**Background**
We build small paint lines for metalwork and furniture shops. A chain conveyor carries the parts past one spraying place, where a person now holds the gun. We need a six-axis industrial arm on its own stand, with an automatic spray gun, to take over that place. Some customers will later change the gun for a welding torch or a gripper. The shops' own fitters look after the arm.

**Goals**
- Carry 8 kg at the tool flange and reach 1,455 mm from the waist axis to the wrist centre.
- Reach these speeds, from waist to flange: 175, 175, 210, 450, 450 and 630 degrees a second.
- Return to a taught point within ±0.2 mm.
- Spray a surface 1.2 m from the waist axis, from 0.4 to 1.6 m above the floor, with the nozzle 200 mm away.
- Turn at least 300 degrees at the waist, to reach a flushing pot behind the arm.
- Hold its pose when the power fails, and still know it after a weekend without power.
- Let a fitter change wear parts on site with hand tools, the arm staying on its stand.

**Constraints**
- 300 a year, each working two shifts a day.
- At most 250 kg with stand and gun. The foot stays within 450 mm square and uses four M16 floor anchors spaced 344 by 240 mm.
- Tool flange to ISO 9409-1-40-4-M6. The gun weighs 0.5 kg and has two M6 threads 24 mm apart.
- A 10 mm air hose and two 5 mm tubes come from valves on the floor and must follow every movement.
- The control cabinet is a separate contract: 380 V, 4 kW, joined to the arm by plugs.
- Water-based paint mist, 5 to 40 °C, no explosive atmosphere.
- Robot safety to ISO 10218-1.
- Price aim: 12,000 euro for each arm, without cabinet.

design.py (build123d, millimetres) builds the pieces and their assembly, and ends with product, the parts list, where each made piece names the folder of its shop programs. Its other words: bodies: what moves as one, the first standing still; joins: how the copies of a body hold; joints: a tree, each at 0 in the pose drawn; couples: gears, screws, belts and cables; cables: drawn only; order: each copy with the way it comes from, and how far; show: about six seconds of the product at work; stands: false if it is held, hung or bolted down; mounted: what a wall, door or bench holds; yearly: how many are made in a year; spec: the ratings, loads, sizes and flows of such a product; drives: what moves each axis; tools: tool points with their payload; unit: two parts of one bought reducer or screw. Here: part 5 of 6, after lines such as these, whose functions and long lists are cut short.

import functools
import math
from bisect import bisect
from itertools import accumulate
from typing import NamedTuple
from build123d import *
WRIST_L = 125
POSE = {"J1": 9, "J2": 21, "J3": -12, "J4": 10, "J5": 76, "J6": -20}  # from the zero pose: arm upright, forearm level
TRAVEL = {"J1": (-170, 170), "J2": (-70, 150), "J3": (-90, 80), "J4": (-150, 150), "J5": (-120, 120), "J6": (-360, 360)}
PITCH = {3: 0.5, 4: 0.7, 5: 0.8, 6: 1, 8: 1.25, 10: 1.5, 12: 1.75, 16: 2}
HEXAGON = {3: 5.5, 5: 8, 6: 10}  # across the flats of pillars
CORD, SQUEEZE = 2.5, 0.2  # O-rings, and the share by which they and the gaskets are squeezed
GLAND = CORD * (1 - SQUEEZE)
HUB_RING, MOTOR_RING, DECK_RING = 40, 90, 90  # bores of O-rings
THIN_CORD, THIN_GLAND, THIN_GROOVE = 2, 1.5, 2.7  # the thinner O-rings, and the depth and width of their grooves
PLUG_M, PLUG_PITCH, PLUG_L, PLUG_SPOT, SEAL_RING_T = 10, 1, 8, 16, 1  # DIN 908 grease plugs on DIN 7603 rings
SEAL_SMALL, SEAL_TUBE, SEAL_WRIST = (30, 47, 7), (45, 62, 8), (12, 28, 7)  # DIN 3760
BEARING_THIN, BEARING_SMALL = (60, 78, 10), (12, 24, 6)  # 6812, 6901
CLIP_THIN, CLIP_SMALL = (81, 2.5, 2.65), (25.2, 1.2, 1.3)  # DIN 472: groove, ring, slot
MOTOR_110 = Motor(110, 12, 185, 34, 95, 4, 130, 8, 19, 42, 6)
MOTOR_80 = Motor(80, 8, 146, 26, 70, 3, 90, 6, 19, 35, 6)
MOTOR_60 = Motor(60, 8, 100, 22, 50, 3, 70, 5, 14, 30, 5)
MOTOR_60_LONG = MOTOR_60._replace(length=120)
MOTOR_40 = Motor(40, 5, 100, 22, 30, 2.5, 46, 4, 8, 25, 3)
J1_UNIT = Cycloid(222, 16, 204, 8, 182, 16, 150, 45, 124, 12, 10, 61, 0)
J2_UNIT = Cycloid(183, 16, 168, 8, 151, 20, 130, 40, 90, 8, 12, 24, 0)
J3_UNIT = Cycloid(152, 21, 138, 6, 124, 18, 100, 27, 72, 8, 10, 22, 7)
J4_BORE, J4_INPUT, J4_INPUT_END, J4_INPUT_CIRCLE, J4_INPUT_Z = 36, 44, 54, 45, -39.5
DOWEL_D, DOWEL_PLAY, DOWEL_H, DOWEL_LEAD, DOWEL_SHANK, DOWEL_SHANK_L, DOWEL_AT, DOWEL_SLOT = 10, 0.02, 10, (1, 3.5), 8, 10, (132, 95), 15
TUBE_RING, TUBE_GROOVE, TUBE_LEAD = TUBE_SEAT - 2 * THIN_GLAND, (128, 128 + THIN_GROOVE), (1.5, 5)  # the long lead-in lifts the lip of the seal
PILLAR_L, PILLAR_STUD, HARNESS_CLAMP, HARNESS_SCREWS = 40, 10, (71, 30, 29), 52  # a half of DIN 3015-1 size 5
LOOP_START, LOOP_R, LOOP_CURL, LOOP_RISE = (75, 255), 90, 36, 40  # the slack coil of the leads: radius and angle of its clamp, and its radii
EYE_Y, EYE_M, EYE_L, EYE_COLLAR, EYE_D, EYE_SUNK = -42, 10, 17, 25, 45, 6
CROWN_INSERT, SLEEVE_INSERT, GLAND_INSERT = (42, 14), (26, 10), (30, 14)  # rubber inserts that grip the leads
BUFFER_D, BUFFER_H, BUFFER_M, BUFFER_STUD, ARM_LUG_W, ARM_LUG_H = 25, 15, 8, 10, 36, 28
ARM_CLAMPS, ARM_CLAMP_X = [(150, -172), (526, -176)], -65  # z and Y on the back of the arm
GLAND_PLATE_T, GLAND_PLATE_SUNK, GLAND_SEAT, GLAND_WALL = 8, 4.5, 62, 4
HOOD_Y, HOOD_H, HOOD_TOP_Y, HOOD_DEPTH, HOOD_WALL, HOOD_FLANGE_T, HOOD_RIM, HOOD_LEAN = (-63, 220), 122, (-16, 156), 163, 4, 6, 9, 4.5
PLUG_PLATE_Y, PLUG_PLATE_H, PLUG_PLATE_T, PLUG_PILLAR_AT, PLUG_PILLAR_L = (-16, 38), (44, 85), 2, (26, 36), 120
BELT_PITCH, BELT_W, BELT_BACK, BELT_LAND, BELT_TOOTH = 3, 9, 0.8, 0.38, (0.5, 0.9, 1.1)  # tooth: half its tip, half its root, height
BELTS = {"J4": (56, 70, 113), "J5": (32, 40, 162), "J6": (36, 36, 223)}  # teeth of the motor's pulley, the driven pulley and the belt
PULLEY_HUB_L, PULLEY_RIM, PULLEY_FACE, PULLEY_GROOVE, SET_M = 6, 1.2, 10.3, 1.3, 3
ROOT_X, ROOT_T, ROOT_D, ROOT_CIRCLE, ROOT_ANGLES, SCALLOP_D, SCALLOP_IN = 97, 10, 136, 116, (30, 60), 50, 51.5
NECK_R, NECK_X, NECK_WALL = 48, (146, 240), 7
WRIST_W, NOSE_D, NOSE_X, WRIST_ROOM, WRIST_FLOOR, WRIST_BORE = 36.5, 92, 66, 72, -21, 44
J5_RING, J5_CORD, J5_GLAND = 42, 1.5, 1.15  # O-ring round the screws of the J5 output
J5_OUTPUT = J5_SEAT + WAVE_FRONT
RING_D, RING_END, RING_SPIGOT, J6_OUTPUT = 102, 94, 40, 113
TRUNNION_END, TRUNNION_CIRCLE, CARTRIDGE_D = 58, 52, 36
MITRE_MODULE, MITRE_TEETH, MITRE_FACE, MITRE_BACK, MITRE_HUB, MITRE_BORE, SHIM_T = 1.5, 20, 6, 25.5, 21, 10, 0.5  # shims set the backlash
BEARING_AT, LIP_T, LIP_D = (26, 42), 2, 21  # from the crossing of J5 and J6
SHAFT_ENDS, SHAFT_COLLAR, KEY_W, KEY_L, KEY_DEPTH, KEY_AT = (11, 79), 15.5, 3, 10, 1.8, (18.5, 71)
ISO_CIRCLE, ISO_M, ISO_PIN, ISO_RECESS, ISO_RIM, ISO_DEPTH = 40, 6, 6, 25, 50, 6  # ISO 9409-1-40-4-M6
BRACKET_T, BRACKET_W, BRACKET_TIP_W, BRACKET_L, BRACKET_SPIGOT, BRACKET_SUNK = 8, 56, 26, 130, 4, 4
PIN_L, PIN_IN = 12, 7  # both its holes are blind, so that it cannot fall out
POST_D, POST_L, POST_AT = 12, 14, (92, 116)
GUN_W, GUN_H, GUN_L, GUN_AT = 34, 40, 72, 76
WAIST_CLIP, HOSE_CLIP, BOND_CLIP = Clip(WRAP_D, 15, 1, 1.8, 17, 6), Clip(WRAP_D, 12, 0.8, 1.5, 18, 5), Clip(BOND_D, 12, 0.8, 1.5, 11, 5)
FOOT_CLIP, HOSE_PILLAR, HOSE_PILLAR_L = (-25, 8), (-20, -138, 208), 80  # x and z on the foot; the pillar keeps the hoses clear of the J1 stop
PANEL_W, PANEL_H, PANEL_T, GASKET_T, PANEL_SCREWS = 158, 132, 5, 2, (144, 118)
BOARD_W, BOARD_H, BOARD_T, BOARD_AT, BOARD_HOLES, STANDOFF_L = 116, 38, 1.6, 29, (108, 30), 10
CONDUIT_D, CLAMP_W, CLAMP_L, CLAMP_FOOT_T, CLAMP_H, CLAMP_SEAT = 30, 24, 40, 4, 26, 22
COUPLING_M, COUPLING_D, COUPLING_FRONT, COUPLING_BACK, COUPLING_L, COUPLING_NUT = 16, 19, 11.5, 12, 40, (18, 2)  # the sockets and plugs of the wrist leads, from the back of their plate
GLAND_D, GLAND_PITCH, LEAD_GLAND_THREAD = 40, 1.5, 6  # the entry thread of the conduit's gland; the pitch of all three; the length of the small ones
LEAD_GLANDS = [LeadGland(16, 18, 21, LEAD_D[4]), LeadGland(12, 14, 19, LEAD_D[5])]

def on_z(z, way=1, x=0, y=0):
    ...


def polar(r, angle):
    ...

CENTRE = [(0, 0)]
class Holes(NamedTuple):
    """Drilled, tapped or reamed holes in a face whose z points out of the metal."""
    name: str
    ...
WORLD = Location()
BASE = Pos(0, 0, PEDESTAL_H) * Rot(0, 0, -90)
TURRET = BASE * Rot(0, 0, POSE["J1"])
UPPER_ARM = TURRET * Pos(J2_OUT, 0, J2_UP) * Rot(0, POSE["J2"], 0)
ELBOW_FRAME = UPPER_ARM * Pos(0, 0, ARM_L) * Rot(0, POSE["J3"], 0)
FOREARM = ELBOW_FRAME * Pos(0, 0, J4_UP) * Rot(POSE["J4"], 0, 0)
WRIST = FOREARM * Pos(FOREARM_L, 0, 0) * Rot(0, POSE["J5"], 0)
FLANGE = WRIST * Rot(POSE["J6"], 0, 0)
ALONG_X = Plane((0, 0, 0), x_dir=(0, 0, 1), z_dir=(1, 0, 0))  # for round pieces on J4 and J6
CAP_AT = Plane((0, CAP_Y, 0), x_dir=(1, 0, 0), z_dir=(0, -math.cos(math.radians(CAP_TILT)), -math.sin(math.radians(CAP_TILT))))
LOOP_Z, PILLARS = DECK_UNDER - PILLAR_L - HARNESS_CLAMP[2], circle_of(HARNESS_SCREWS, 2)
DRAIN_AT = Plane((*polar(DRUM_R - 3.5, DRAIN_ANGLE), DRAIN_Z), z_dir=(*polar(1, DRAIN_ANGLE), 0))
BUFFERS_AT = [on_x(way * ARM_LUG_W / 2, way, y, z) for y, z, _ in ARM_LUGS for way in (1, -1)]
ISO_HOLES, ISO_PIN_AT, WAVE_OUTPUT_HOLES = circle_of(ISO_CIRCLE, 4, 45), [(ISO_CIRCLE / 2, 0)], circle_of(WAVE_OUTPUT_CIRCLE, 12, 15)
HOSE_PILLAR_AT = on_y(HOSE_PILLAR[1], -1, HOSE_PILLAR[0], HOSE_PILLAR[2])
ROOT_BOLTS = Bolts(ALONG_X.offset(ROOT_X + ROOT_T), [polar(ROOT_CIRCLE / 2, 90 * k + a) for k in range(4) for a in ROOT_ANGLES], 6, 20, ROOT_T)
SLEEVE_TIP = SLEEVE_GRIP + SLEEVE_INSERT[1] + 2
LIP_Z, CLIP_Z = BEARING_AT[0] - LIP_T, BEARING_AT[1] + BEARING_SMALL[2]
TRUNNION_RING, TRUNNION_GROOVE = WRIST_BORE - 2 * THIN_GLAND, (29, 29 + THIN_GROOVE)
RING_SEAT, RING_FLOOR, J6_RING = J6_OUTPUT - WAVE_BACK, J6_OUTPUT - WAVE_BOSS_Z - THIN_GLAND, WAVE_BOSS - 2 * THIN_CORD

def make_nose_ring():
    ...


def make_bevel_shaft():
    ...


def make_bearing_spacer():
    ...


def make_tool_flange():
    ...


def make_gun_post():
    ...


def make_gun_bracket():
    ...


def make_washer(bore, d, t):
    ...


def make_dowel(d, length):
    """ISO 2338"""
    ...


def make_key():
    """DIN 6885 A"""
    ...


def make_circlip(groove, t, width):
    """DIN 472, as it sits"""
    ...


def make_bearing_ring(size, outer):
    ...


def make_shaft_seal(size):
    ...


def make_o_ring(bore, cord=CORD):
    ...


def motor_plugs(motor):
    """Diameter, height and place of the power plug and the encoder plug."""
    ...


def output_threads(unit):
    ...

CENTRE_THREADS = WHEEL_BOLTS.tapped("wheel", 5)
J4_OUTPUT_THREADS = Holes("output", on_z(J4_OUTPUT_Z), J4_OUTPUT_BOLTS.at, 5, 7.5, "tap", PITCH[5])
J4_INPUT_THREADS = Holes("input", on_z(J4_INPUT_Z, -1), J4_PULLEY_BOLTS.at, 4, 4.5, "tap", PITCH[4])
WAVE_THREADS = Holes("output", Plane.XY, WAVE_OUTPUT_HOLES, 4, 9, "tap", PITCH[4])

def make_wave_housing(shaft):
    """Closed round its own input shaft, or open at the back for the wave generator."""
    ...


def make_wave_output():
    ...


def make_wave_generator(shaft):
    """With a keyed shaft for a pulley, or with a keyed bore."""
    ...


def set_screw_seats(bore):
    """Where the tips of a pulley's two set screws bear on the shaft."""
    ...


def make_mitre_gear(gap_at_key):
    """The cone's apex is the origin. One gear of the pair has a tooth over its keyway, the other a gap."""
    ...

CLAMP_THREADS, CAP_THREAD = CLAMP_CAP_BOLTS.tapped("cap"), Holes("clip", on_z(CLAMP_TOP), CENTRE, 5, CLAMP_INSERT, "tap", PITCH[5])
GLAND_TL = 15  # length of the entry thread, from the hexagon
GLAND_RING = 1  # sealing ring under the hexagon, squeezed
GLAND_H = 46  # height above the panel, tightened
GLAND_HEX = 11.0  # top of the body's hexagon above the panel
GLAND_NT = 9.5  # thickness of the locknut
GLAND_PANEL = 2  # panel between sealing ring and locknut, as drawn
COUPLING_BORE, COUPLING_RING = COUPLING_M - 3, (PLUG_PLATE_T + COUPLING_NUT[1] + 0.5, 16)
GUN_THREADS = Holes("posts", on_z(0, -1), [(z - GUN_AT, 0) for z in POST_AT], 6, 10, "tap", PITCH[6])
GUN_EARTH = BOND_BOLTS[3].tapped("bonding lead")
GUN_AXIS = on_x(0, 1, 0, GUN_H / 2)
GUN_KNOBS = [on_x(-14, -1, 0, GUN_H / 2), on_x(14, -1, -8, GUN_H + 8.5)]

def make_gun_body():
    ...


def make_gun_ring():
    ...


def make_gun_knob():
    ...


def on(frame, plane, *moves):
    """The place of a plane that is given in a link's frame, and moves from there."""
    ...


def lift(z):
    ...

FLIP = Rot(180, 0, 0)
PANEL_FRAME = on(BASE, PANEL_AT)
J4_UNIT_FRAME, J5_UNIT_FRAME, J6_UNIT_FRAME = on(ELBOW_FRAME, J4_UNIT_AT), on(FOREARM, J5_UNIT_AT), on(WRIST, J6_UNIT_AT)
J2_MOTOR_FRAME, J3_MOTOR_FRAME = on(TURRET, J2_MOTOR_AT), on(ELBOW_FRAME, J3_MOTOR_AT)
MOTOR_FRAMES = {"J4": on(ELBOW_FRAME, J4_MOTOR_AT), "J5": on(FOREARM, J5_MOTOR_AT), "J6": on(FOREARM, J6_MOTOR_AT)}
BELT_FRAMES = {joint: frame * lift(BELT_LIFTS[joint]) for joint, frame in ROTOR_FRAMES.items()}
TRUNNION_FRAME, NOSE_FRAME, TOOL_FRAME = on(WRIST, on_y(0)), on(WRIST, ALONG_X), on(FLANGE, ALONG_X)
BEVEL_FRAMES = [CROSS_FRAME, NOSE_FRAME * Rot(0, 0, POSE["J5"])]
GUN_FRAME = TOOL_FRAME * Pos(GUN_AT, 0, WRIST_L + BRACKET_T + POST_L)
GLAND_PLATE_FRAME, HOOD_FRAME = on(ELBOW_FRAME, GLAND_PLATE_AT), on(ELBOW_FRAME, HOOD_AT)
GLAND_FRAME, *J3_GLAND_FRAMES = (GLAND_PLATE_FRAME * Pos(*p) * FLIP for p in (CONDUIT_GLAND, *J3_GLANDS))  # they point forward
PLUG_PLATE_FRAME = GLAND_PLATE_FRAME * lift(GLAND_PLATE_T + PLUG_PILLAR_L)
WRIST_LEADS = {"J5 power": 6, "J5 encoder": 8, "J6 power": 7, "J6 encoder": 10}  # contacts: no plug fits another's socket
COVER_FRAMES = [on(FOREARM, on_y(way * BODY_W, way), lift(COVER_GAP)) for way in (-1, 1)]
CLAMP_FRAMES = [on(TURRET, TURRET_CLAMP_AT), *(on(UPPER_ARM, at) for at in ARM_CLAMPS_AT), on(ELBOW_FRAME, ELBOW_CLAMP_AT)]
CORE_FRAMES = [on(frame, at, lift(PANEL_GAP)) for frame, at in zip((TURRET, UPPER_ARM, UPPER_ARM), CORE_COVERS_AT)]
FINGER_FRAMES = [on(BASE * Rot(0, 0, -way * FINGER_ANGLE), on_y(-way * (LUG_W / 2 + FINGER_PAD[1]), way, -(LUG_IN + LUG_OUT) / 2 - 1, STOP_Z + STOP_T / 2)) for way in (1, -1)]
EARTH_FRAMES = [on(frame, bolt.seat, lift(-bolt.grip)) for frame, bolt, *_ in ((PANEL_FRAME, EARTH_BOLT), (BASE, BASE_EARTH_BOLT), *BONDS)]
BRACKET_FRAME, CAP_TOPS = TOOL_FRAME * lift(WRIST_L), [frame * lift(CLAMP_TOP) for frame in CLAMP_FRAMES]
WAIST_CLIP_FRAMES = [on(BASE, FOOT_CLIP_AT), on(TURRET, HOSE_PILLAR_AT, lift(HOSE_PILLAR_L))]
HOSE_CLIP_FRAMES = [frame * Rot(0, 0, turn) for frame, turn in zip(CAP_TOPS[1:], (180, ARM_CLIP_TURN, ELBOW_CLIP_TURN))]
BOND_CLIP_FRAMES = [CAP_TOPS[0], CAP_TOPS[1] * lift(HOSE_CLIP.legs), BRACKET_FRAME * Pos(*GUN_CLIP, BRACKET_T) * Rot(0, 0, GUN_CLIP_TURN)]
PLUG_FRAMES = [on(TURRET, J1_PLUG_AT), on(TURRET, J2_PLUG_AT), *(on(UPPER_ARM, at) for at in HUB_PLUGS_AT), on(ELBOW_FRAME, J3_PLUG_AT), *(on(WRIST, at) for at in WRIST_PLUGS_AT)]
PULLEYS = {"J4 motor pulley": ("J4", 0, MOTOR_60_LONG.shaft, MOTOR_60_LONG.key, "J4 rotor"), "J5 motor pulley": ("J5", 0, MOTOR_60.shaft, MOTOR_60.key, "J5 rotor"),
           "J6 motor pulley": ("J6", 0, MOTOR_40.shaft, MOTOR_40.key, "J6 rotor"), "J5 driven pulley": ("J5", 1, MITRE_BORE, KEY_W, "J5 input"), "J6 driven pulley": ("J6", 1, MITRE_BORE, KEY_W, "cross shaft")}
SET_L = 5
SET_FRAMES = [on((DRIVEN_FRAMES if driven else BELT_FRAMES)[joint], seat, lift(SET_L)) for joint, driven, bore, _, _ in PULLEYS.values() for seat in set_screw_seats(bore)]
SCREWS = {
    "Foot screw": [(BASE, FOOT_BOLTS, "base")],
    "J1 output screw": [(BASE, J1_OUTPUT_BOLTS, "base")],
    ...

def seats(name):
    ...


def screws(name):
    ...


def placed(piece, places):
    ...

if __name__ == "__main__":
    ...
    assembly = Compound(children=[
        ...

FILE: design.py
        NOSE_FRAME * make_nose_ring(),  # Nose ring-1
        TRUNNION_FRAME * lift(J5_OUTPUT + J5_GLAND / 2) * make_o_ring(J5_RING, J5_CORD),  # J5 O-ring-1
        TRUNNION_FRAME * lift(sum(TRUNNION_GROOVE) / 2) * make_o_ring(TRUNNION_RING, THIN_CORD),  # Trunnion O-ring-1
        NOSE_FRAME * lift(NOSE_X - GLAND / 2) * make_o_ring(RING_SPIGOT),  # Nose O-ring-1
        NOSE_FRAME * lift(RING_FLOOR + THIN_GLAND / 2) * make_o_ring(J6_RING, THIN_CORD),  # J6 O-ring-1
        *placed(make_shaft_seal(SEAL_WRIST), [frame * lift(TRUNNION_END) * FLIP for frame in BEVEL_FRAMES]),  # Wrist seal
        *placed(make_bevel_shaft(), BEVEL_FRAMES),  # Bevel shaft
        *placed(make_bearing_ring(BEARING_SMALL, True), small := [frame * lift(z) for frame in BEVEL_FRAMES for z in BEARING_AT]),  # Shaft bearing outer ring
        *placed(make_bearing_ring(BEARING_SMALL, False), small),  # Shaft bearing inner ring
        *placed(make_bearing_spacer(), [frame * lift(BEARING_AT[0] + BEARING_SMALL[2]) for frame in BEVEL_FRAMES]),  # Bearing spacer
        *placed(make_circlip(*CLIP_SMALL[:2], 2.6), [frame * lift(CLIP_Z) for frame in BEVEL_FRAMES]),  # Circlip 24
        *placed(make_key(), [frame * Pos(MITRE_BORE / 2 - KEY_DEPTH, 0, z) for frame in BEVEL_FRAMES for z in KEY_AT]),  # Key
        *placed(make_washer(MITRE_BORE + 0.05, 16, SHIM_T), [frame * lift(MITRE_BACK) for frame in BEVEL_FRAMES]),  # Gear shim
        BEVEL_FRAMES[0] * make_mitre_gear(False),  # Cross shaft mitre gear-1
        BEVEL_FRAMES[1] * make_mitre_gear(True),  # J6 mitre gear-1
        *placed(make_washer(4.3, 12, 1), [place * lift(-1) for place in seats("Gear screw, thread lock")]),  # Gear washer
        J6_UNIT_FRAME * make_wave_housing(False),  # J6 reducer housing-1
        TOOL_FRAME * lift(J6_OUTPUT) * make_wave_output(),  # J6 reducer output-1
        BEVEL_FRAMES[1] * lift(J6_OUTPUT) * make_wave_generator(False),  # J6 reducer wave generator-1

        TOOL_FRAME * make_tool_flange(),  # Tool flange-1
        TOOL_FRAME * Pos(*ISO_PIN_AT[0], WRIST_L - PIN_IN) * make_dowel(ISO_PIN, PIN_L),  # Tool pin-1
        BRACKET_FRAME * make_gun_bracket(),  # Gun bracket-1
        *placed(make_gun_post(), [TOOL_FRAME * Pos(x, 0, WRIST_L + BRACKET_T) for x in POST_AT]),  # Gun post
        GUN_FRAME * make_gun_body(),  # Spray gun body-1
        on(GUN_FRAME, GUN_AXIS, lift(GUN_L)) * make_gun_ring(),  # Spray gun cap ring-1
        *placed(make_gun_knob(), [on(GUN_FRAME, at) for at in GUN_KNOBS]),  # Spray gun knob

        *screws("Foot screw"),  # Foot screw
        *screws("J1 output screw"),  # J1 output screw
        *screws("Tube screw"),  # Tube screw
        *screws("Stop screw"),  # Stop screw
        *screws("Harness clamp screw"),  # Harness clamp screw
        *screws("Connector plate screw"),  # Connector plate screw
        *screws("Socket screw"),  # Socket screw
        *screws("Board and holder screw"),  # Board and holder screw
        *screws("Cap screw"),  # Cap screw
        *screws("Earth screw"),  # Earth screw
        *screws("Base earth screw"),  # Base earth screw
        *screws("Bonding screw"),  # Bonding screw
        *screws("Core cover screw"),  # Core cover screw
        *screws("Case screw M8"),  # Case screw M8
        *screws("Wheel screw"),  # Wheel screw
        *screws("Pinion screw, thread lock"),  # Pinion screw, thread lock
        *screws("Motor screw M8"),  # Motor screw M8
        *screws("J2 input screw"),  # J2 input screw
        *screws("J2 output screw"),  # J2 output screw
        *screws("J3 output screw"),  # J3 output screw
        *screws("J3 case screw"),  # J3 case screw
        *screws("J3 input screw"),  # J3 input screw
        *screws("Motor screw M6"),  # Motor screw M6
        *screws("J4 case screw"),  # J4 case screw
        *screws("Case screw M4"),  # Case screw M4
        *screws("J4 stop screw"),  # J4 stop screw
        *screws("J4 dog screw"),  # J4 dog screw
        *screws("J4 output screw"),  # J4 output screw
        *screws("Output screw M4"),  # Output screw M4
        *screws("J4 pulley screw"),  # J4 pulley screw
        *screws("Sleeve screw"),  # Sleeve screw
        *screws("Forearm screw"),  # Forearm screw
        *screws("Motor screw M5"),  # Motor screw M5
        *screws("Motor screw M4"),  # Motor screw M4
        *screws("Motor plate screw"),  # Motor plate screw
        *screws("Motor cover screw"),  # Motor cover screw
        *screws("Gland plate screw"),  # Gland plate screw
        *screws("Plug plate screw"),  # Plug plate screw
        *screws("Trunnion screw"),  # Trunnion screw
        *screws("J6 case screw"),  # J6 case screw
        *screws("Gear screw, thread lock"),  # Gear screw, thread lock
        *screws("Side cover screw"),  # Side cover screw
        *screws("Bracket screw"),  # Bracket screw
        *screws("Gun screw"),  # Gun screw
        *screws("Clamp screw"),  # Clamp screw
        *screws("Clamp cap screw"),  # Clamp cap screw
        *screws("Waist clip screw"),  # Waist clip screw
        *screws("Clip screw"),  # Clip screw
        *screws("Double clip screw"),  # Double clip screw
    ])


# ---------------------------------------------------------------- product
def point(frame, *p):
    return list((frame * Pos(*p)).position)


def heading(frame, *d):
    return list(((frame * Pos(*d)).position - frame.position).normalized())


def each(name, *numbers):
    return [f"{name}-{n}" for n in numbers or [1]]


def ones(*names):
    return [f"{name}-1" for name in names]


def screw_set(name, k=0):
    """The names of the copies in one set of screws."""
    before = sum(len(bolts.at) for _, bolts, _ in SCREWS[name][:k])
    return each(name, *range(before + 1, before + len(SCREWS[name][k][1].at) + 1))


def made(folder, material, finish):
    return {"folder": folder, "material": material, "finish": finish}


def bought(name, material, finish, grams, *threads, **more):
    return {"bought": name, "material": material, "finish": finish, "grams": grams, **({"threads": [t for some in threads for t in some]} if threads else {}), **more}


def inner_threads(holes):
    return [{"male": False, "d": holes.d, "pitch": holes.pitch, "from": point(holes.face.location, *p, 0), "to": point(holes.face.location, *p, -holes.depth)} for p in holes.at]


def thread(male, d, pitch, start, end):
    return [{"male": male, "d": d, "pitch": pitch, "from": [0, 0, start], "to": [0, 0, end]}]


GREY, DARK, BLACK = "#c4c7c9 paint", "#555a60 paint", "#161616 paint"
PAINTED = {"Foot screw": DARK, "Case screw M8": GREY, "J3 case screw": GREY, "Forearm screw": GREY, "Core cover screw": GREY}  # screws that take the colour of their link
ALUMINIUM, STEEL = "aluminium A356", "mild steel S235"
EXTRAS = "with 24 V holding brake {} N m, 17-bit multi-turn absolute encoder and thermal switch"
MOTORS = {110: (MOTOR_110, "AC servo motor 110 frame, 380 V 1.8 kW, 6 N m, 3000 rpm, 4000 rpm at most, " + EXTRAS.format(10), 6100, 1900),
          80: (MOTOR_80, "AC servo motor 80 frame, 750 W, 2.4 N m, 3000 rpm, 5000 rpm at most, " + EXTRAS.format(3.2), 2500, 750),
          "60 long": (MOTOR_60_LONG, "AC servo motor 60 frame, 400 W, 1.27 N m, 3000 rpm, 6000 rpm at most, " + EXTRAS.format(1.5), 1250, 420),
          60: (MOTOR_60, "AC servo motor 60 frame, 200 W, 0.64 N m, 3000 rpm, 6000 rpm at most, " + EXTRAS.format(1.5), 950, 300),
          40: (MOTOR_40, "AC servo motor 40 frame, 100 W, 0.32 N m, 3000 rpm, 6000 rpm at most, " + EXTRAS.format(0.32), 520, 130)}
J1_NAME = "cycloidal reducer, hollow two-stage unit 50C, 32.54 to 1, 490 N m, with angular contact main bearings for 1764 N m"
J2_NAME = "cycloidal reducer, two-stage unit 60N, 121 to 1, 600 N m, 1500 N m at most, with angular contact main bearings for 2000 N m"
J3_NAME = "cycloidal reducer, two-stage unit 20E, 105 to 1, 170 N m, with angular contact main bearings for 882 N m"
J4_NAME = "strain wave reducer, hollow unit 32, 50 to 1, 76 N m, bore 36, with crossed roller output bearing for 580 N m"
WAVE_NAME = "strain wave reducer, compact unit 17, 50 to 1, 21 N m, with sealed crossed roller output bearing and {}"
J5_NAME, J6_NAME = WAVE_NAME.format("input shaft"), WAVE_NAME.format("keyed input bore")
THIN_NAME, GUN_NAME = "thin section bearing 60 x 78 x 10, radial, sealed, 11.4 kN", "automatic air spray gun, nozzle 1.3, with hose fittings"
GLAND_NAME = "cable gland M40 x 1.5, cable 22 to 32 mm, nylon, IP68"
COUPLING_NAME = "circular connector size 16, keyed, {} contacts, {} V 5 A, {}"


def pulley_entry(joint, driven, bore, key, _):
    teeth = BELTS[joint][driven]
    holes = [Holes("set screw", seat.offset(6), CENTRE, SET_M, 6, "tap", PITCH[SET_M]) for seat in set_screw_seats(bore)]
    return bought(f"timing pulley HTD 3M, {teeth} teeth, 9 mm belt, bore {bore}, keyway", "aluminium 6061", "aluminium", round(teeth ** 2 / 40), *map(inner_threads, holes))


def pillar_entry(m, length, stud, grams):
    return bought(f"male-female hexagon standoff M{m} x {length} + {stud}, {HEXAGON[m]} across flats, steel", STEEL, "zinc steel", grams,
                  thread(True, m, PITCH[m], 0, -stud), thread(False, m, PITCH[m], length, length - 2 * m))


PIECES = {
    "Floor plate": made("floor_plate", STEEL, BLACK), "Column": made("column", STEEL, BLACK), "Gusset": made("gusset", STEEL, BLACK), "Top plate": made("top_plate", STEEL, DARK),
    "Base": made("base", "cast iron", DARK), "Turret": made("turret", "ductile iron", GREY), "Upper arm": made("upper_arm", "ductile iron", GREY),
    "Elbow housing": made("elbow_housing", ALUMINIUM, GREY), "Forearm": made("forearm", ALUMINIUM, GREY), "Wrist body": made("wrist_body", ALUMINIUM, GREY),
    "Side cover": made("side_cover", ALUMINIUM, GREY), "Motor cover": made("motor_cover", ALUMINIUM, GREY), "Shoulder cap": made("shoulder_cap", "aluminium 5052-H32", GREY),
    "Cable tube": made("cable_tube", "steel C45", "blackened steel"), "J1 wheel": made("j1_wheel", "case-hardening steel 16MnCr5", "grey steel"),
    "J1 pinion": made("j1_pinion", "case-hardening steel 16MnCr5", "grey steel"), "Hollow shaft": made("hollow_shaft", "steel C45", GREY),
    "Cable sleeve": made("cable_sleeve", "acetal (POM)", "white plastic"), "Trunnion": made("trunnion", "steel C45", "bright steel"),
    "Nose ring": made("nose_ring", "aluminium 6061-T6", "polished aluminium"), "Bevel shaft": made("bevel_shaft", "alloy steel 42CrMo4", "bright steel"),
    "Tool flange": made("tool_flange", "steel C45", "blackened steel"), "Gun bracket": made("gun_bracket", "aluminium 6061-T6", "aluminium"),
    "Gun post": made("gun_post", "aluminium 6061-T6", "aluminium"), "Motor plate 60": made("motor_plate_60", STEEL, "zinc steel"), "Motor plate 40": made("motor_plate_40", STEEL, "zinc steel"),
    "Connector plate": made("connector_plate", STEEL, "zinc steel"), "Connector gasket": made("connector_gasket", "rubber NBR", "black rubber"),
    "Battery cover": made("battery_cover", "PA12", "black plastic"), "Battery cover gasket": made("battery_cover_gasket", "rubber NBR", "black rubber"), "Encoder board": made("encoder_board", "FR4", "green"),

    "Harness bush": made("harness_bush", "aluminium 6061-T6", "aluminium"), "J4 stop block": made("j4_stop_block", "steel C45", "blackened steel"),
    "Side cover gasket": made("side_cover_gasket", "rubber NBR", "black rubber"), "Motor cover gasket": made("motor_cover_gasket", "rubber NBR", "black rubber"),
    "J1 stop": made("j1_stop", STEEL, DARK), "J1 stop buffer": made("j1_stop_buffer", "rubber NBR", "black rubber"),
    "Core cover": made("core_cover", STEEL, GREY), "Core cover gasket": made("core_cover_gasket", "rubber NBR", "black rubber"),
    "Bearing spacer": made("bearing_spacer", "steel C45", "bright steel"), "Gland plate": made("gland_plate", "aluminium 5052-H32", GREY),
    "Gland plate gasket": made("gland_plate_gasket", "rubber NBR", "black rubber"), "Plug plate": made("plug_plate", STEEL, "zinc steel"),

    **{f"Servo motor {size} housing": bought(name, "aluminium and laminated steel", BLACK, grams) for size, (_, name, grams, _) in MOTORS.items()},
    **{f"Servo motor {size} rotor": bought(name, "steel and magnets", "bright steel", grams, *[thread(False, 6, 1, motor.shaft_l, motor.shaft_l - 16)] * (motor.frame > 60)) for size, (motor, name, _, grams) in MOTORS.items()},
    "J1 reducer case": bought(J1_NAME, "alloy steel", "grey steel", 6400), "J1 reducer output": bought(J1_NAME, "alloy steel", "bright steel", 7400, inner_threads(output_threads(J1_UNIT))),
    "J1 reducer centre gear": bought(J1_NAME, "alloy steel", "bright steel", 850, inner_threads(CENTRE_THREADS)),
    "J2 reducer case": bought(J2_NAME, "alloy steel", GREY, 3700), "J2 reducer output": bought(J2_NAME, "alloy steel", "bright steel", 5600, inner_threads(output_threads(J2_UNIT))),
    "J2 reducer input gear": bought(J2_NAME, "alloy steel", "bright steel", 210),
    "J3 reducer case": bought(J3_NAME, "alloy steel", GREY, 2200), "J3 reducer output": bought(J3_NAME, "alloy steel", "bright steel", 2500, inner_threads(output_threads(J3_UNIT))),
    "J3 reducer input gear": bought(J3_NAME, "alloy steel", "bright steel", 210),
    "J4 reducer housing": bought(J4_NAME, "alloy steel", GREY, 3060), "J4 reducer output": bought(J4_NAME, "bearing steel", "bright steel", 900, inner_threads(J4_OUTPUT_THREADS)),
    "J4 reducer input": bought(J4_NAME, "alloy steel", "bright steel", 400, inner_threads(J4_INPUT_THREADS)),
    **{f"{joint} reducer {part}": entry for joint, name in (("J5", J5_NAME), ("J6", J6_NAME)) for part, entry in (
        ("housing", bought(name, "alloy steel", "blackened steel", 440)), ("output", bought(name, "bearing steel", "bright steel", 170, inner_threads(WAVE_THREADS))),
        ("wave generator", bought(name, "bearing steel", "bright steel", 70)))},
    **{name: pulley_entry(*sizes) for name, sizes in PULLEYS.items()},
    "J4 driven pulley": bought(f"timing pulley HTD 3M, {BELTS['J4'][1]} teeth, 9 mm belt, hollow, with bolt circle {J4_INPUT_CIRCLE}", "aluminium 6061", "aluminium", 100),
    **{f"{joint} belt": bought(f"timing belt HTD 3M, 3 mm pitch, 9 wide, endless, {BELT_PITCH * n} long, {n} teeth", "rubber", "black rubber", round(0.06 * n), flexible=True) for joint, (_, _, n) in BELTS.items()},
    **{name: bought(f"mitre gear, module {MITRE_MODULE}, {MITRE_TEETH} teeth, case-hardened and lapped, bore {MITRE_BORE}, keyway", "case-hardened steel", "ground steel", 40) for name in ("Cross shaft mitre gear", "J6 mitre gear")},
    "Thin bearing outer ring": bought(THIN_NAME, "bearing steel", "ground steel", 60), "Thin bearing inner ring": bought(THIN_NAME, "bearing steel", "ground steel", 43),
    "Shaft bearing outer ring": {"bought": "BEARING 6901"}, "Shaft bearing inner ring": {"bought": "BEARING 6901"},
    "Circlip 78": bought("internal circlip DIN 472 78 x 2.5", "spring steel", "black steel", 22, flexible=True), "Circlip 24": bought("internal circlip DIN 472 24 x 1.2", "spring steel", "black steel", 1, flexible=True),
    "Tube seal": bought("rotary shaft seal 45 x 62 x 8, type A, nbr", "rubber", "black rubber", 20), "Input seal": bought("rotary shaft seal 30 x 47 x 7, type A, nbr", "rubber", "black rubber", 14),
    "Wrist seal": bought("rotary shaft seal 12 x 28 x 7, type A, nbr", "rubber", "black rubber", 6),
    **{f"{joint} O-ring": {"bought": f"ORING {unit.spigot - 2 * GLAND:g}x{CORD}"} for joint, unit in (("J1", J1_UNIT), ("J2", J2_UNIT), ("J3", J3_UNIT))},
    **{f"{name} O-ring": {"bought": f"ORING {bore:g}x{cord:g}"} for name, bore, cord in (
        ("Tube", TUBE_RING, THIN_CORD), ("Deck", DECK_RING, CORD), ("J1 motor", MOTOR_RING, CORD), ("Hub", HUB_RING, CORD),
        ("J5", J5_RING, J5_CORD), ("Trunnion", TRUNNION_RING, THIN_CORD), ("Nose", RING_SPIGOT, CORD), ("J6", J6_RING, THIN_CORD))},
    "Input screw seal": bought("bonded seal M6, 6.7 x 11 x 1, nitrile, 400 bar", STEEL, "zinc steel", 0.4),
    "Plug sealing ring": bought("flat sealing ring DIN 7603 10 x 13.5 x 1, copper, for M10", "copper", "copper", 0.5),
    "Grease plug": bought("screw plug DIN908 M10x1, steel, hexagon socket 5", STEEL, GREY, 7, thread(True, PLUG_M, PLUG_PITCH, -SEAL_RING_T, -PLUG_L)),
    "Drain plug": bought("taper screw plug DIN906 M10x1, steel, hexagon socket 5", STEEL, DARK, 3.9, thread(True, PLUG_M, PLUG_PITCH, 0, -PLUG_L)),
    "Eye bolt": bought("eye bolt DIN580 M10, 230 kg, steel C15E", "forged steel C15E", GREY, 93, thread(True, EYE_M, PITCH[EYE_M], 0, -EYE_L)),
    "Stop buffer": bought("stop buffer 25 x 15, polyurethane on a steel stud M8", "polyurethane on steel", "#a89c64 plastic", 19, thread(True, BUFFER_M, PITCH[BUFFER_M], 0, -BUFFER_STUD)),
    "Gear shim": bought("shim ring 10 x 16 x 0.5, steel, DIN 988", "steel C45", "bright steel", 0.5),
    "Key": bought("parallel key DIN 6885 A 3 x 3 x 10", "steel C45", "bright steel", 0.7),
    "Foot dowel": bought(f"locating pin, hardened, head {DOWEL_D} f7 x {DOWEL_H} with a tapered lead, shank {DOWEL_SHANK} p6 x {DOWEL_SHANK_L}", "hardened steel", "ground steel", 10),
    **{name: {"bought": f"ISO2338 {ISO_PIN}x{PIN_L}"} for name in ("Tool pin", "Forearm dowel")},
    "Foot washer": {"bought": "ISO7089 M16"}, "Motor plate washer": {"bought": "ISO7089 M4"}, "Pulley set screw": {"bought": f"ISO4026 M{SET_M}x{SET_L}"},
    "Pinion washer": bought("shaft end washer 6.4 x 24 x 2", "steel", "black steel", 7), "Gear washer": bought("large washer ISO 7093 M4", "steel", "zinc steel", 1),
    "Conduit clamp": bought("conduit clamp saddle for 30 mm conduit, with two brass inserts M4", "PA6", "black plastic", 20, inner_threads(CLAMP_THREADS)),
    "Conduit clamp cap": bought("conduit clamp cap for 30 mm conduit, with a stacking boss and a brass insert M5", "PA6", "black plastic", 13, inner_threads(CAP_THREAD)),
    **{name: bought(f"retaining clamp DIN 3016-1 form D1, {clip.d} x {clip.width}, with rubber profile, for M{clip.screw}", "steel", "zinc steel", grams)
       for name, clip, grams in (("Waist clip", WAIST_CLIP, 14.9), ("Hose clip", HOSE_CLIP, 9.2), ("Bonding lead clip", BOND_CLIP, 4.4))},
    "Harness clamp": bought("pipe clamp half DIN 3015-1, size 5, bore 42", "aluminium", "aluminium", 110),
    "Gland body": bought(GLAND_NAME, "PA6", "black plastic", 39.2, thread(True, GLAND_D, GLAND_PITCH, GLAND_RING, GLAND_RING - GLAND_TL)), "Gland seal": bought(GLAND_NAME, "rubber", "black rubber", 14.4),
    "Gland dome nut": bought(GLAND_NAME, "PA6", "black plastic", 27), "Gland locknut": bought(GLAND_NAME, "PA6", "black plastic", 10.4, thread(False, GLAND_D, GLAND_PITCH, -GLAND_PANEL, -GLAND_PANEL - GLAND_NT)),
    "Harness insert": bought("multi-hole cable grommet, slit, 42 x 14, for twelve leads of 5 to 8 mm", "rubber", "black rubber", 18),
    "Sleeve insert": bought("multi-hole cable grommet, slit, 26 x 10, for four leads of 5 and 6 mm", "rubber", "black rubber", 5),
    "Gland insert": bought("multi-hole cable grommet, slit, 30 x 14, for eight leads of 5 to 7 mm", "rubber", "black rubber", 9),
    **{f"J3 {lead} gland": bought(f"brass cable gland M{gland.m} x 1.5, cable {takes} mm, IP68", "brass", "nickel-plated", grams, thread(True, gland.m, GLAND_PITCH, 0, -LEAD_GLAND_THREAD))
       for lead, gland, takes, grams in zip(("power", "encoder"), LEAD_GLANDS, ("5 to 9", "3 to 6.5"), (25.6, 14.8))},
    **{f"{lead} {half}": bought(COUPLING_NAME.format(contacts, 250 if "power" in lead else 125, kind), "zinc alloy", "nickel-plated", grams, thread(male, COUPLING_M, 1, start, COUPLING_FRONT))
       for lead, contacts in WRIST_LEADS.items() for half, kind, grams, male, start in (("socket", "female panel socket", 12, True, 0), ("plug", "male plug with cable clamp", 24, False, COUPLING_RING[0]))},
    "Socket nut": bought("panel nut M16 x 1, 18 across flats", "brass", "nickel-plated", 1.4, thread(False, COUPLING_M, 1, COUPLING_NUT[1], 0)),
    "Harness pillar": pillar_entry(6, PILLAR_L, PILLAR_STUD, 27), "Hose pillar": pillar_entry(6, HOSE_PILLAR_L, PILLAR_STUD, 54), "Plug pillar": pillar_entry(5, PLUG_PILLAR_L, GLAND_PLATE_T, 52),
    "Cable tie": bought("cable tie 4.8 x 600", "PA6", "white plastic", 4, flexible=True),
    "Power socket": bought("circular connector, box receptacle size 28, 37 contacts, 500 V 13 A, keyed", "aluminium", "#4d5240 paint", 95),
    "Encoder socket": bought("circular connector, box receptacle size 28, 37 contacts, keyed in position W", "aluminium", "#4d5240 paint", 95),
    "Grommet": bought("rubber grommet, bore 5, for a hole of 8 in 5 mm plate", "rubber", "black rubber", 0.4),
    "Earth terminal": bought("ring terminal M5, 2.5 mm2", "copper", "tin", 1), "Earth spring washer": bought("conical spring washer DIN 6796 M5, 5.3 x 11 x 1.2", "spring steel", "zinc steel", 0.7),
    "Standoff": bought("hexagon standoff M3 x 10 + 5, male and female", "brass", "brass", 2, thread(True, 3, PITCH[3], 0, -PANEL_T), thread(False, 3, PITCH[3], STANDOFF_L, STANDOFF_L - 6)),
    "Battery holder": bought("battery holder for two AA cells, with leads", "ABS", "black plastic", 12), "Lithium cell": bought("lithium primary cell ER14505, 3.6 V 2.4 Ah", "steel", "#6a4fa0 plastic", 18),
    "Spray gun body": bought(GUN_NAME, "stainless steel and aluminium", "grey steel", 480, inner_threads(GUN_THREADS), inner_threads(GUN_EARTH)),
    "Spray gun cap ring": bought(GUN_NAME, "aluminium", "#a3121c paint", 12), "Spray gun knob": bought(GUN_NAME, "aluminium", "#a3121c paint", 7),
    **{name: {"bought": f"ISO4762 M{sets[0][1].m}x{sets[0][1].length}", **({"finish": PAINTED[name]} if name in PAINTED else {})} for name, sets in SCREWS.items()},
}

BODIES = {
    "base": ones("Floor plate", "Base", "J1 reducer output"),
    "turret": [*ones("Turret", "J1 reducer case", "J1 O-ring", "Tube seal", "Thin bearing outer ring", "J2 reducer case", "J2 O-ring", "Input seal", "Eye bolt", "Conduit clamp"),
               *ones("J1 motor O-ring", "Harness bush", "Harness insert", "Conduit clamp cap", "Core cover", "Core cover gasket"), "Earth terminal-4", "Earth spring washer-4",
               *ones("Hose pillar", "Bonding lead clip"), "Waist clip-2", *each("Servo motor 110 housing", 1, 2), *each("Grease plug", 1, 2), *each("Plug sealing ring", 1, 2)],
    "upper arm": [*ones("Upper arm", "Shoulder cap", "J2 reducer output", "J3 reducer output"), *each("Stop buffer", 1, 2, 3, 4), *each("Conduit clamp", 2, 3), *each("Hub O-ring", 1, 2),
                  *each("Conduit clamp cap", 2, 3), *each("Core cover", 2, 3), *each("Core cover gasket", 2, 3), *each("Grease plug", 3, 4), *each("Plug sealing ring", 3, 4), "Earth terminal-5",
                  "Earth spring washer-5", *each("Hose clip", 1, 2), "Bonding lead clip-2"],
    "elbow": [*ones("Elbow housing", "J3 reducer case", "J3 O-ring", "Servo motor 80 housing", "J4 reducer housing", "Servo motor 60 long housing", "Motor plate 60", "J4 belt", "J4 stop block", "Motor cover"),
              *ones("Gland body", "Gland seal", "Gland dome nut", "Gland locknut", "Motor cover gasket", "Gland insert"), "Input seal-2", "Conduit clamp-4", "Conduit clamp cap-4", "Grease plug-5", "Plug sealing ring-5",
              *ones("Gland plate", "Gland plate gasket", "J3 power gland", "J3 encoder gland", "Plug plate"), *each("Plug pillar", 1, 2), *each("Socket nut", 1, 2, 3, 4), "Hose clip-3",
              *(f"{lead} {half}-1" for lead in WRIST_LEADS for half in ("socket", "plug")), *each("Motor plate washer", 1, 2, 3, 4)],
    "forearm": [*ones("Forearm", "Hollow shaft", "Cable sleeve", "Sleeve insert", "J4 reducer output", "Servo motor 40 housing", "Motor plate 40", "J5 belt", "J6 belt", "J5 reducer housing", "Circlip 78"),
                "Forearm dowel-1", "Servo motor 60 housing-1", "Motor plate 60-2", "Thin bearing outer ring-2", *each("Side cover", 1, 2), *each("Side cover gasket", 1, 2), *each("Cable tie", 1, 2), *each("Motor plate washer", *range(5, 13))],
    "wrist": [*ones("Wrist body", "J5 reducer output", "Trunnion", "Nose ring", "J6 reducer housing"), "Thin bearing inner ring-2", *each("Shaft bearing outer ring", 1, 2, 3, 4), *each("Circlip 24", 1, 2),
              *ones("J5 O-ring", "Trunnion O-ring", "Nose O-ring", "J6 O-ring"), *each("Wrist seal", 1, 2), *each("Bearing spacer", 1, 2), *each("Grease plug", 6, 7), *each("Plug sealing ring", 6, 7)],
    "flange": [*ones("Tool flange", "J6 reducer output", "Tool pin", "Gun bracket", "Spray gun body", "Spray gun cap ring"), *each("Gun post", 1, 2), *each("Spray gun knob", 1, 2), "Earth terminal-6",
               "Earth spring washer-6", "Bonding lead clip-3"],
    "centre gear": ones("J1 reducer centre gear", "J1 wheel", "Thin bearing inner ring"),
    "J1 rotor": ones("Servo motor 110 rotor", "J1 pinion", "Pinion washer"),
    "J2 rotor": ["Servo motor 110 rotor-2", "J2 reducer input gear-1", "Input screw seal-1"],
    "J3 rotor": [*ones("Servo motor 80 rotor", "J3 reducer input gear"), "Input screw seal-2"],
    "J4 input": ones("J4 reducer input", "J4 driven pulley"),
    "J4 rotor": ["Servo motor 60 long rotor-1"],
    "J5 input": ["J5 reducer wave generator-1"],
    "J5 rotor": ["Servo motor 60 rotor-1"],
    "J6 input": [*ones("J6 reducer wave generator", "J6 mitre gear"), "Bevel shaft-2", *each("Gear washer", 2, 3), "Gear shim-2", *each("Key", 3, 4), *each("Shaft bearing inner ring", 3, 4)],
    "cross shaft": [*ones("Bevel shaft", "Cross shaft mitre gear", "Gear washer", "Gear shim"), *each("Key", 1, 2), *each("Shaft bearing inner ring", 1, 2)],
    "J6 rotor": ["Servo motor 40 rotor-1"],
}
for screw, sets in SCREWS.items():
    for k, (_, _, rides_on) in enumerate(sets):
        BODIES[rides_on] += screw_set(screw, k)
for k, (wheel, sizes) in enumerate(PULLEYS.items()):
    BODIES[sizes[-1]] += [f"{wheel}-1", *each("Pulley set screw", 2 * k + 1, 2 * k + 2)]

X, Y, Z = (1, 0, 0), (0, 1, 0), (0, 0, 1)
BACK, RIGHT, DOWN = (-1, 0, 0), (0, -1, 0), (0, 0, -1)


def hinge(name, carrier, moves, frame, axis=Z):
    limits = {"range": [end - POSE[name] for end in TRAVEL[name]]} if name in TRAVEL else {}
    return {"name": name, "type": "hinge", "on": carrier, "moves": moves, "at": list(frame.position), "axis": heading(frame, *axis), **limits}


def put(copies, frame=None, way=Z, travel=60, **more):
    return {"put": [copies] if isinstance(copies, str) else copies, **({"from": heading(frame, *way), "travel": travel} if frame else {}), **more}


def screw_in(name, k=0):
    frame, bolts, _ = SCREWS[name][k]
    return put(screw_set(name, k), on(frame, bolts.seat), Z, bolts.length + 5)


def group(name, *steps):
    return {"group": name, "steps": list(steps)}


def both_rings(name, k):
    return [f"{name} outer ring-{k}", f"{name} inner ring-{k}"]


def motor_parts(size, k=1):
    return [f"Servo motor {size} housing-{k}", f"Servo motor {size} rotor-{k}"]


def pulley_steps(name):
    k, (joint, *_) = list(PULLEYS).index(name), PULLEYS[name]
    return [put(f"{name}-1", BELT_FRAMES[joint], Z, 30), *(put(f"Pulley set screw-{n + 1}", SET_FRAMES[n], Z, 8) for n in (2 * k, 2 * k + 1))]


def belt_motor(joint, size, plate, screw, k):
    """A motor with its plate and pulley, built on the bench."""
    return group(f"{joint} motor", put(motor_parts(size)), put(plate, MOTOR_FRAMES[joint], Z, 40), screw_in(screw, k), *pulley_steps(f"{joint} motor pulley"))


def plate_screws(k):
    frame, bolts, _ = SCREWS["Motor plate screw"][k]
    return [put(each("Motor plate washer", *range(4 * k + 1, 4 * k + 5)), on(frame, bolts.seat), Z, 10), screw_in("Motor plate screw", k)]


def cartridge(name, k, housing, gear, *last):
    """A bevel shaft with its bearings and its seal in its housing, and its gear. The seal goes over the keyseat on a fitting sleeve."""
    frame = BEVEL_FRAMES[k]
    return [group(f"{name} shaft", put(f"Bevel shaft-{k + 1}"), put(both_rings("Shaft bearing", 2 * k + 1), frame, DOWN, 30), put(f"Bearing spacer-{k + 1}", frame, Z, 50),
                  put(both_rings("Shaft bearing", 2 * k + 2), frame, Z, 40)),
            group(name, put(housing), put(f"@{name} shaft", frame, Z, 90), put(f"Circlip 24-{k + 1}", frame, Z, 50), put(f"Wrist seal-{k + 1}", frame, Z, 50), put(f"Gear shim-{k + 1}", frame, DOWN, 20),
                  put(each("Key", 2 * k + 1), frame, X, 6), put(f"Key-{2 * k + 2}", frame, X, 4), put(gear, frame, DOWN, 25), put(f"Gear washer-{k + 1}", frame, DOWN, 10), screw_in("Gear screw, thread lock", k), *last)]


def plug_steps(*numbers):
    return [put(f"{name}-{n}", PLUG_FRAMES[n - 1], Z, 20) for n in numbers for name in ("Plug sealing ring", "Grease plug")]


def terminal_steps(k):
    return [put(f"{name}-{k + 1}", EARTH_FRAMES[k], Z, 15) for name in ("Earth terminal", "Earth spring washer")]


def bond_steps(k):
    return [*terminal_steps(k + 2), screw_in("Bonding screw", k)]


def clip_steps(name, frames, k, screw, n):
    return [put(f"{name}-{k + 1}", frames[k], Z, 20), screw_in(screw, n)]


def core_cover_steps(k):
    return [*(put(f"{name}-{k + 1}", CORE_FRAMES[k], Z, 15) for name in ("Core cover gasket", "Core cover")), screw_in("Core cover screw", k)]


def clamp_steps(k):
    return [put(f"Conduit clamp-{k + 1}", CLAMP_FRAMES[k], Z, 20), screw_in("Clamp screw", k), put(f"Conduit clamp cap-{k + 1}", CLAMP_FRAMES[k], Z, 20), screw_in("Clamp cap screw", k)]


def root_screw_in(name, place):
    """A forearm screw comes down along the neck into its pocket; an angle driver has 149 of room behind it."""
    along, out = Vector(heading(FOREARM, *X)), Vector(heading(on(FOREARM, ALONG_X), *place, 0))
    return put(name, path=[list(move) for move in (along * (ROOT_BOLTS.length + 2), out * 12, (along + out) * NECK_R)])


def geared_motor(joint, size, copy, frame, k):
    """A motor with the input gear of its reducer: they go in and come out as one, through the seal."""
    return group(f"{joint} motor", put(motor_parts(size, copy)), put(unit_parts(joint, "input gear"), frame, Z, 50), put(f"Input screw seal-{k}", frame, Z, 10), screw_in(f"{joint} input screw"))


def unit_parts(joint, *parts):
    return [f"{joint} reducer {part}-1" for part in parts]


ORDER = [
    group("pedestal", put("Floor plate-1"), put("Column-1", WORLD), *(put(f"Gusset-{k + 1}", Rot(0, 0, 90 * k), X, 120) for k in range(4)), put("Top plate-1", WORLD)),
    put("@pedestal"), put(each("Foot dowel", 1, 2), WORLD, Z, 30),

    # The centre gear comes loose with its reducer: it stands on the anvil while the bearing is pressed on, and then goes into mesh.
    group("centre gear", put(unit_parts("J1", "centre gear")), put("J1 wheel-1", TURRET, Z, 40), screw_in("Wheel screw"), put(both_rings("Thin bearing", 1), TURRET, Z, 20)),
    group("J1 reducer", put(unit_parts("J1", "case", "output")), put("J1 O-ring-1", TURRET, Z, 70), put("@centre gear", TURRET, Z, 70)),
    group("J1 stop", put("J1 stop-1"), *(put(f"J1 stop buffer-{k + 1}", frame, Z, 10) for k, frame in enumerate(FINGER_FRAMES))),
    group("foot", put("Base-1"), put("@J1 stop", BASE, Z, 50), screw_in("Stop screw"), put("Deck O-ring-1", BASE, Z, 50), put("Drain plug-1", on(BASE, DRAIN_AT), Z, 15), *bond_steps(0)),
    group("cable tube", put("Cable tube-1"), put("Tube O-ring-1", BASE, Z, 150)),
    group("waist", put("Turret-1"), *core_cover_steps(0), put("Harness bush-1", TURRET, DOWN, 110), put("Tube seal-1", TURRET, DOWN, 100), put("@J1 reducer", TURRET, DOWN, 100), screw_in("Case screw M8", 0),
          put("@foot", BASE, DOWN, 70), screw_in("J1 output screw"), put("@cable tube", BASE, DOWN, 280), screw_in("Tube screw"),
          *terminal_steps(1), screw_in("Base earth screw"), put(each("Harness pillar", 1, 2), BASE, DOWN, 140),
          *(put(name, BASE, DOWN, 100) for name in ("Harness clamp-1", "Harness insert-2", "Harness clamp-2")), screw_in("Harness clamp screw")),
    put("@waist", WORLD, Z, 40), put(each("Foot washer", 1, 2, 3, 4), WORLD, Z, 20), screw_in("Foot screw"),
    group("J1 motor", put(motor_parts(110)), put("J1 pinion-1", TURRET, DOWN, 50), put("Pinion washer-1", TURRET, DOWN, 20), screw_in("Pinion screw, thread lock")),
    put("Harness insert-1", TURRET, Z, 20), *plug_steps(1), *clamp_steps(0), *bond_steps(1), put("J1 motor O-ring-1", TURRET, Z, 15), put("@J1 motor", TURRET, Z, 70), screw_in("Motor screw M8", 0),

    put("Input seal-1", TURRET, Y, 30),
    group("J2 reducer", put(unit_parts("J2", "case", "output")), put("J2 O-ring-1", TURRET, Y, 100)), geared_motor("J2", 110, 2, J2_MOTOR_FRAME, 1),
    put("@J2 reducer", TURRET, RIGHT, 150), screw_in("Case screw M8", 1), *plug_steps(2),
    put("@J2 motor", TURRET, Y, 115), screw_in("Motor screw M8", 1), put("Eye bolt-1", TURRET, Z, 20),
    group("arm", put("Upper arm-1"), *(put(f"Stop buffer-{k + 1}", on(UPPER_ARM, at), Z, 15) for k, at in enumerate(BUFFERS_AT)),
          put(each("Hub O-ring", 1, 2), UPPER_ARM, Y, 15), *clamp_steps(1), *clamp_steps(2), *bond_steps(2), *core_cover_steps(1), *core_cover_steps(2), *plug_steps(3, 4)),
    put("@arm", TURRET, RIGHT, 60), screw_in("J2 output screw"), put("Shoulder cap-1", on(UPPER_ARM, CAP_AT), Z, 20), screw_in("Cap screw", 1),

    group("J3 reducer", put(unit_parts("J3", "case", "output")), put("J3 O-ring-1", ELBOW_FRAME, Y, 110)), geared_motor("J3", 80, 1, J3_MOTOR_FRAME, 2),
    group("J4 reducer", put(unit_parts("J4", "housing", "output", "input")), put("J4 driven pulley-1", ELBOW_FRAME, BACK, 20), screw_in("J4 pulley screw")),
    belt_motor("J4", "60 long", "Motor plate 60-1", "Motor screw M5", 0),
    group("hollow shaft", put("Hollow shaft-1"), screw_in("J4 dog screw"), put("Forearm dowel-1", FOREARM, X, 15)),
    group("elbow", put("Elbow housing-1"), put("Input seal-2", ELBOW_FRAME, Y, 30), put("@J3 reducer", ELBOW_FRAME, RIGHT, 130), screw_in("J3 case screw"), *plug_steps(5),
          put("@J3 motor", ELBOW_FRAME, Y, 120), screw_in("Motor screw M6"), put("@J4 reducer", ELBOW_FRAME, X, 110), screw_in("J4 case screw"),
          put("@J4 motor", ELBOW_FRAME, BACK, 40), put("J4 belt-1", in_place="wound"), *plate_screws(0),  # an endless belt, slipped over its pulleys and tensioned by the plate
          put("J4 stop block-1", ELBOW_FRAME, X, 30), screw_in("J4 stop screw"), put("@hollow shaft", ELBOW_FRAME, X, 40), screw_in("J4 output screw"),
          put("Cable sleeve-1", ELBOW_FRAME, X, 130), screw_in("Sleeve screw"), put("Sleeve insert-1", ELBOW_FRAME, X, 20)),
    put("@elbow", TURRET, Y, 60), screw_in("J3 output screw"),

    *cartridge("trunnion", 0, "Trunnion-1", "Cross shaft mitre gear-1", put("Trunnion O-ring-1", TRUNNION_FRAME, DOWN, 30)),
    *cartridge("nose", 1, "Nose ring-1", "J6 mitre gear-1", put("J6 reducer wave generator-1", WRIST, X, 40), put("Gear washer-3", WRIST, X, 20), screw_in("Gear screw, thread lock", 2), put("J6 O-ring-1", WRIST, X, 20)),
    belt_motor("J5", 60, "Motor plate 60-2", "Motor screw M5", 1), belt_motor("J6", 40, "Motor plate 40-1", "Motor screw M4", 0),
    group("wrist body", put("Wrist body-1"), put("J5 O-ring-1", WRIST, RIGHT, 20), put("Nose O-ring-1", WRIST, X, 10), *plug_steps(6, 7)),
    group("forearm", put("Forearm-1"), put("@wrist body", WRIST, X, 130), put(unit_parts("J5", "housing", "output", "wave generator"), FOREARM, RIGHT, 50), screw_in("Case screw M4"),
          screw_in("Output screw M4", 0), put("@trunnion", FOREARM, Y, 70), screw_in("Trunnion screw"), put(both_rings("Thin bearing", 2), FOREARM, Y, 50), put("Circlip 78-1", FOREARM, Y, 40),
          put("@nose", WRIST, X, 80), put(unit_parts("J6", "housing", "output"), WRIST, X, 40), screw_in("J6 case screw"),
          *pulley_steps("J5 driven pulley"), *pulley_steps("J6 driven pulley")),
    put("@forearm", FOREARM, X, SLEEVE_TIP - ROOT_X + 15),
    *(root_screw_in(name, p) for name, p in zip(screw_set("Forearm screw"), ROOT_BOLTS.at)),
    put("@J5 motor", FOREARM, RIGHT, 130), put("@J6 motor", FOREARM, Y, 130),  # each is plugged in beside its bay, and its slack is laid in after it
    put("J5 belt-1", in_place="wound"), put("J6 belt-1", in_place="wound"), *plate_screws(1), *plate_screws(2),  # slipped over their pulleys too
    *clamp_steps(3),

    group("connector plate", put("Connector plate-1"), put("Grommet-1", PANEL_FRAME, Z, 10), put(ones("Power socket", "Encoder socket"), PANEL_FRAME, Z, 30), screw_in("Socket screw"), *terminal_steps(0),
          screw_in("Earth screw"), put(each("Standoff", 1, 2, 3, 4), PANEL_FRAME, DOWN, 10), put("Encoder board-1", PANEL_FRAME, DOWN, 20), screw_in("Board and holder screw", 0),
          put("Battery holder-1", PANEL_FRAME, Z, 30), screw_in("Board and holder screw", 1)),
    put("Connector gasket-1", PANEL_FRAME, Z, 20), put("@connector plate", PANEL_FRAME, Z, 40), screw_in("Connector plate screw"),
    put(each("Lithium cell", 1, 2), PANEL_FRAME, Z, 30), put("Battery cover gasket-1", PANEL_FRAME, Z, 30), put("Battery cover-1", PANEL_FRAME, Z, 30), screw_in("Cap screw", 0),
    group("plug plate", put("Plug plate-1"), *(put(f"{lead} socket-1", PLUG_PLATE_FRAME, Z, 20) for lead in WRIST_LEADS), put(each("Socket nut", 1, 2, 3, 4), PLUG_PLATE_FRAME, DOWN, 15)),
    group("gland plate", put("Gland plate-1"), put(ones("Gland body", "Gland seal", "Gland dome nut"), GLAND_FRAME, Z, 20), put("Gland locknut-1", GLAND_FRAME, DOWN, 20), put("Gland insert-1", GLAND_FRAME, Z, 40),
          put(ones("J3 power gland", "J3 encoder gland"), GLAND_FRAME, Z, 10), put(each("Plug pillar", 1, 2), GLAND_PLATE_FRAME, Z, 15), put("@plug plate", GLAND_PLATE_FRAME, Z, 20), screw_in("Plug plate screw")),
    put("Gland plate gasket-1", HOOD_FRAME, Z, 135), put("@gland plate", HOOD_FRAME, Z, 135), screw_in("Gland plate screw"),
    put([f"{lead} plug-1" for lead in WRIST_LEADS], path=[list(Vector(heading(HOOD_FRAME, *way)) * travel) for way, travel in ((DOWN, 15), (BACK, 120))]),  # from the side, under their plate
    put("Motor cover gasket-1", HOOD_FRAME, Z, HOOD_DEPTH), put("Motor cover-1", HOOD_FRAME, Z, HOOD_DEPTH), screw_in("Motor cover screw"),
    *(step for k in (0, 1) for step in (put(f"Side cover gasket-{k + 1}", COVER_FRAMES[k], Z, 30), put(f"Side cover-{k + 1}", COVER_FRAMES[k], Z, 30), screw_in("Side cover screw", k))),
    group("tool flange", put("Tool flange-1"), put("Tool pin-1", TOOL_FRAME, Z, 15)),  # pressed on the anvil, so that no force goes through the reducer
    put("@tool flange", TOOL_FRAME, Z, 20), screw_in("Output screw M4", 1),
    group("gun", put([*ones("Spray gun body", "Spray gun cap ring"), *each("Spray gun knob", 1, 2)]), put(each("Gun post", 1, 2), TOOL_FRAME, DOWN, 20), put("Gun bracket-1", TOOL_FRAME, DOWN, 20), screw_in("Gun screw"), *bond_steps(3),
          *clip_steps("Bonding lead clip", BOND_CLIP_FRAMES, 2, "Clip screw", 3)),
    put("@gun", TOOL_FRAME, Z, 20), screw_in("Bracket screw"),
    put("Hose pillar-1", on(TURRET, HOSE_PILLAR_AT), Z, 15), *(step for k in (0, 1) for step in clip_steps("Waist clip", WAIST_CLIP_FRAMES, k, "Waist clip screw", k)),
    *clip_steps("Bonding lead clip", BOND_CLIP_FRAMES, 0, "Clip screw", 0), put("Hose clip-1", HOSE_CLIP_FRAMES[0], Z, 20), *clip_steps("Bonding lead clip", BOND_CLIP_FRAMES, 1, "Double clip screw", 0),
    *(step for k in (1, 2) for step in clip_steps("Hose clip", HOSE_CLIP_FRAMES, k, "Clip screw", k)), put(each("Cable tie", 1, 2), in_place="tied"),
]

# Rails, from the breaker, the drivers and the safety relay in the control cabinet (380 V, 4 kW), whose stop button cuts the drivers' supply and drops the brakes:
#   motor phases: driver 1 and 2, 380 V, 4.5 A (13 A peak); driver 3, 230 V, 4.2 A (12 A peak); driver 4, 230 V, 2.8 A (8.5 A peak); drivers 5 and 6, 230 V, 1.6 A at most (5 A peak)
#   brakes: 24 V, 0.9 A at most, one output of each driver; thermal switches: read by the encoders
#   encoders: 5 V, 0.1 A each, from the drivers, with an RS-485 pair each; 3.6 V, 0.3 mA in all, from the cells on the connector plate, each behind a diode and a fuse
#   earth: from the power socket to a screw on the connector plate, a screw on the base and, in its power lead, each motor's flange, which earths the link that carries it;
#   a 2.5 mm2 lead bonds the upper arm to the turret, in a loop as long as the conduit's, and another, along the hoses, the spray gun to the base
# Each motor has a power lead (three phases, earth and brake) from the power socket, and an encoder lead from the encoder board, which carries no motor voltage.
# On the power socket the brake returns of J5 and J6 share one contact; every other conductor has its own.
# All twelve are torsion cable, for 360 degrees a metre. From the clamp in the base they lie in a slack coil, then rise through J1 to the insert in the turret: 660 long, 260 degrees a metre.
# Those of J3 to J6 go on in the conduit, whose two loops are as long as J2 and J3 need at the ends of their ranges.
# The conduit ends in its gland on the gland plate, and all eight leads come out under the motor cover, which holds none of them. Those of J3 leave again by glands of their own.
# Those of J5 and J6 end on the plug plate. From there four short leads twist through J4, between the clamps of their plugs and the insert in the sleeve: 435 long, 345 degrees a metre.
# In the forearm each has at least 120 more than its motor needs to come out of its bay.
# To change the belt of J4 these four are unplugged and passed through it; J4 to J6 are then set to zero again with the gauge key.
LINKS = {"base": BASE, "turret": TURRET, "upper arm": UPPER_ARM, "elbow": ELBOW_FRAME, "forearm": FOREARM, "flange": FLANGE}


def run(link, *stations, frame=None):
    """Stations of (place, heading) on a link."""
    frame = frame or LINKS[link]
    return [[link, point(frame, *at), heading(frame, *way)] for at, way in stations]


def via(link, *places, frame=None):
    """Places of a free loop, whose headings follow from their neighbours."""
    return [[link, point(frame or LINKS[link], *at), None] for at in places]


def faired(*runs):
    stations = [station for some in runs for station in some]
    for k, (link, at, way) in enumerate(stations):
        if way is None:
            before, after = Vector(at) - Vector(stations[k - 1][1]), Vector(stations[k + 1][1]) - Vector(at)
            stations[k] = [link, at, list((before * after.length ** 2 + after * before.length ** 2).normalized())]
    return stations


def lane(stations, aside, k, side):
    """The way of one lead in a bundle that runs without twist; at station k the bundle's x points to `side`."""
    moved = {}
    for order in (range(k, len(stations)), range(k, -1, -1)):
        x, last = Vector(side), Vector(stations[k][2])
        for i in order:
            link, at, way = stations[i][0], *map(Vector, stations[i][1:])
            x, last = x - (last + way) * (x.dot(way) / (1 + last.dot(way))), way
            moved[i] = [link, list(at + x * aside[0] + way.cross(x) * aside[1]), list(way)]
    return [moved[i] for i in range(len(stations))]


def cable(d, finish, *runs):
    return {"d": d, "finish": finish, "through": faired(*runs)}


def clipped(link, frame, clip, way):
    return run(link, *(((-clip.reach, way * end * clip.width / 2, clip.height), (0, way, 0)) for end in (-1, 1)), frame=frame)


CONDUIT = faired(run("turret", *(((0, y, CLAMP_H), RIGHT) for y in (22, -14)), frame=CLAMP_FRAMES[0]), via("turret", (-185, -116, 294), (-233, -85, 386), (-157, -60, 482), (-95, -69, 491), (-5, -105, 478)),
                 run("upper arm", *(((ARM_CLAMP_X - CLAMP_H, y, z + end), Z) for z, y in ARM_CLAMPS for end in (-14, 14))), via("upper arm", (-82, -188, 586), (20, -265, 636)), via("elbow", (110, -258, 24), (154, -169, 26)),
                 run("elbow", *(((0, y, CLAMP_H), RIGHT) for y in (14, -14)), frame=CLAMP_FRAMES[3]), via("elbow", (146, 62, 38), (135, 113, 63), (104, 151, 94)),
                 run("elbow", *(((0, 0, z), DOWN) for z in (GLAND_H, GLAND_HEX + GLAND_INSERT[1])), frame=GLAND_FRAME))


def conduit_lane(x, y):
    return lane(CONDUIT, (x, -y), len(CONDUIT) - 1, heading(GLAND_FRAME, *X))


def plug_of(link, motor, at, encoder, way=BACK, side=0):
    """The end of a lead on a motor's plug: on its tip, or on its side if it is an angled one."""
    d, height, z = motor_plugs(motor)[encoder]
    return run(link, (Vector(height - 4 * side, 0, z) - Vector(way).normalized() * (d / 2 * side), way), frame=on(LINKS[link], at))


def coil_run(aside):
    """Through the clamp, round the inside of the base and up into the tube."""
    (r, start), curl = LOOP_START, (-LOOP_RISE, LOOP_CURL)
    end = 360 + math.degrees(math.atan2(curl[1], curl[0]))
    arcs = [*(((0, 0), r + (LOOP_R - r) * k / 4, start + (end - start) * k / 4) for k in range(5)), (curl, LOOP_CURL, 205), (curl, LOOP_CURL, 270)]
    planes = [Plane(Vector(*centre, LOOP_Z) + polar(radius, angle), x_dir=DOWN, z_dir=(*polar(1, angle + 90), 0)) for centre, radius, angle in arcs]
    planes = [*(planes[0].offset(way * HARNESS_CLAMP[1] / 2) for way in (-1, 1)), *planes[1:], on_z(LOOP_Z + LOOP_RISE)]
    return run("base", *((plane.from_local_coords(aside), tuple(plane.z_dir)) for plane in planes))
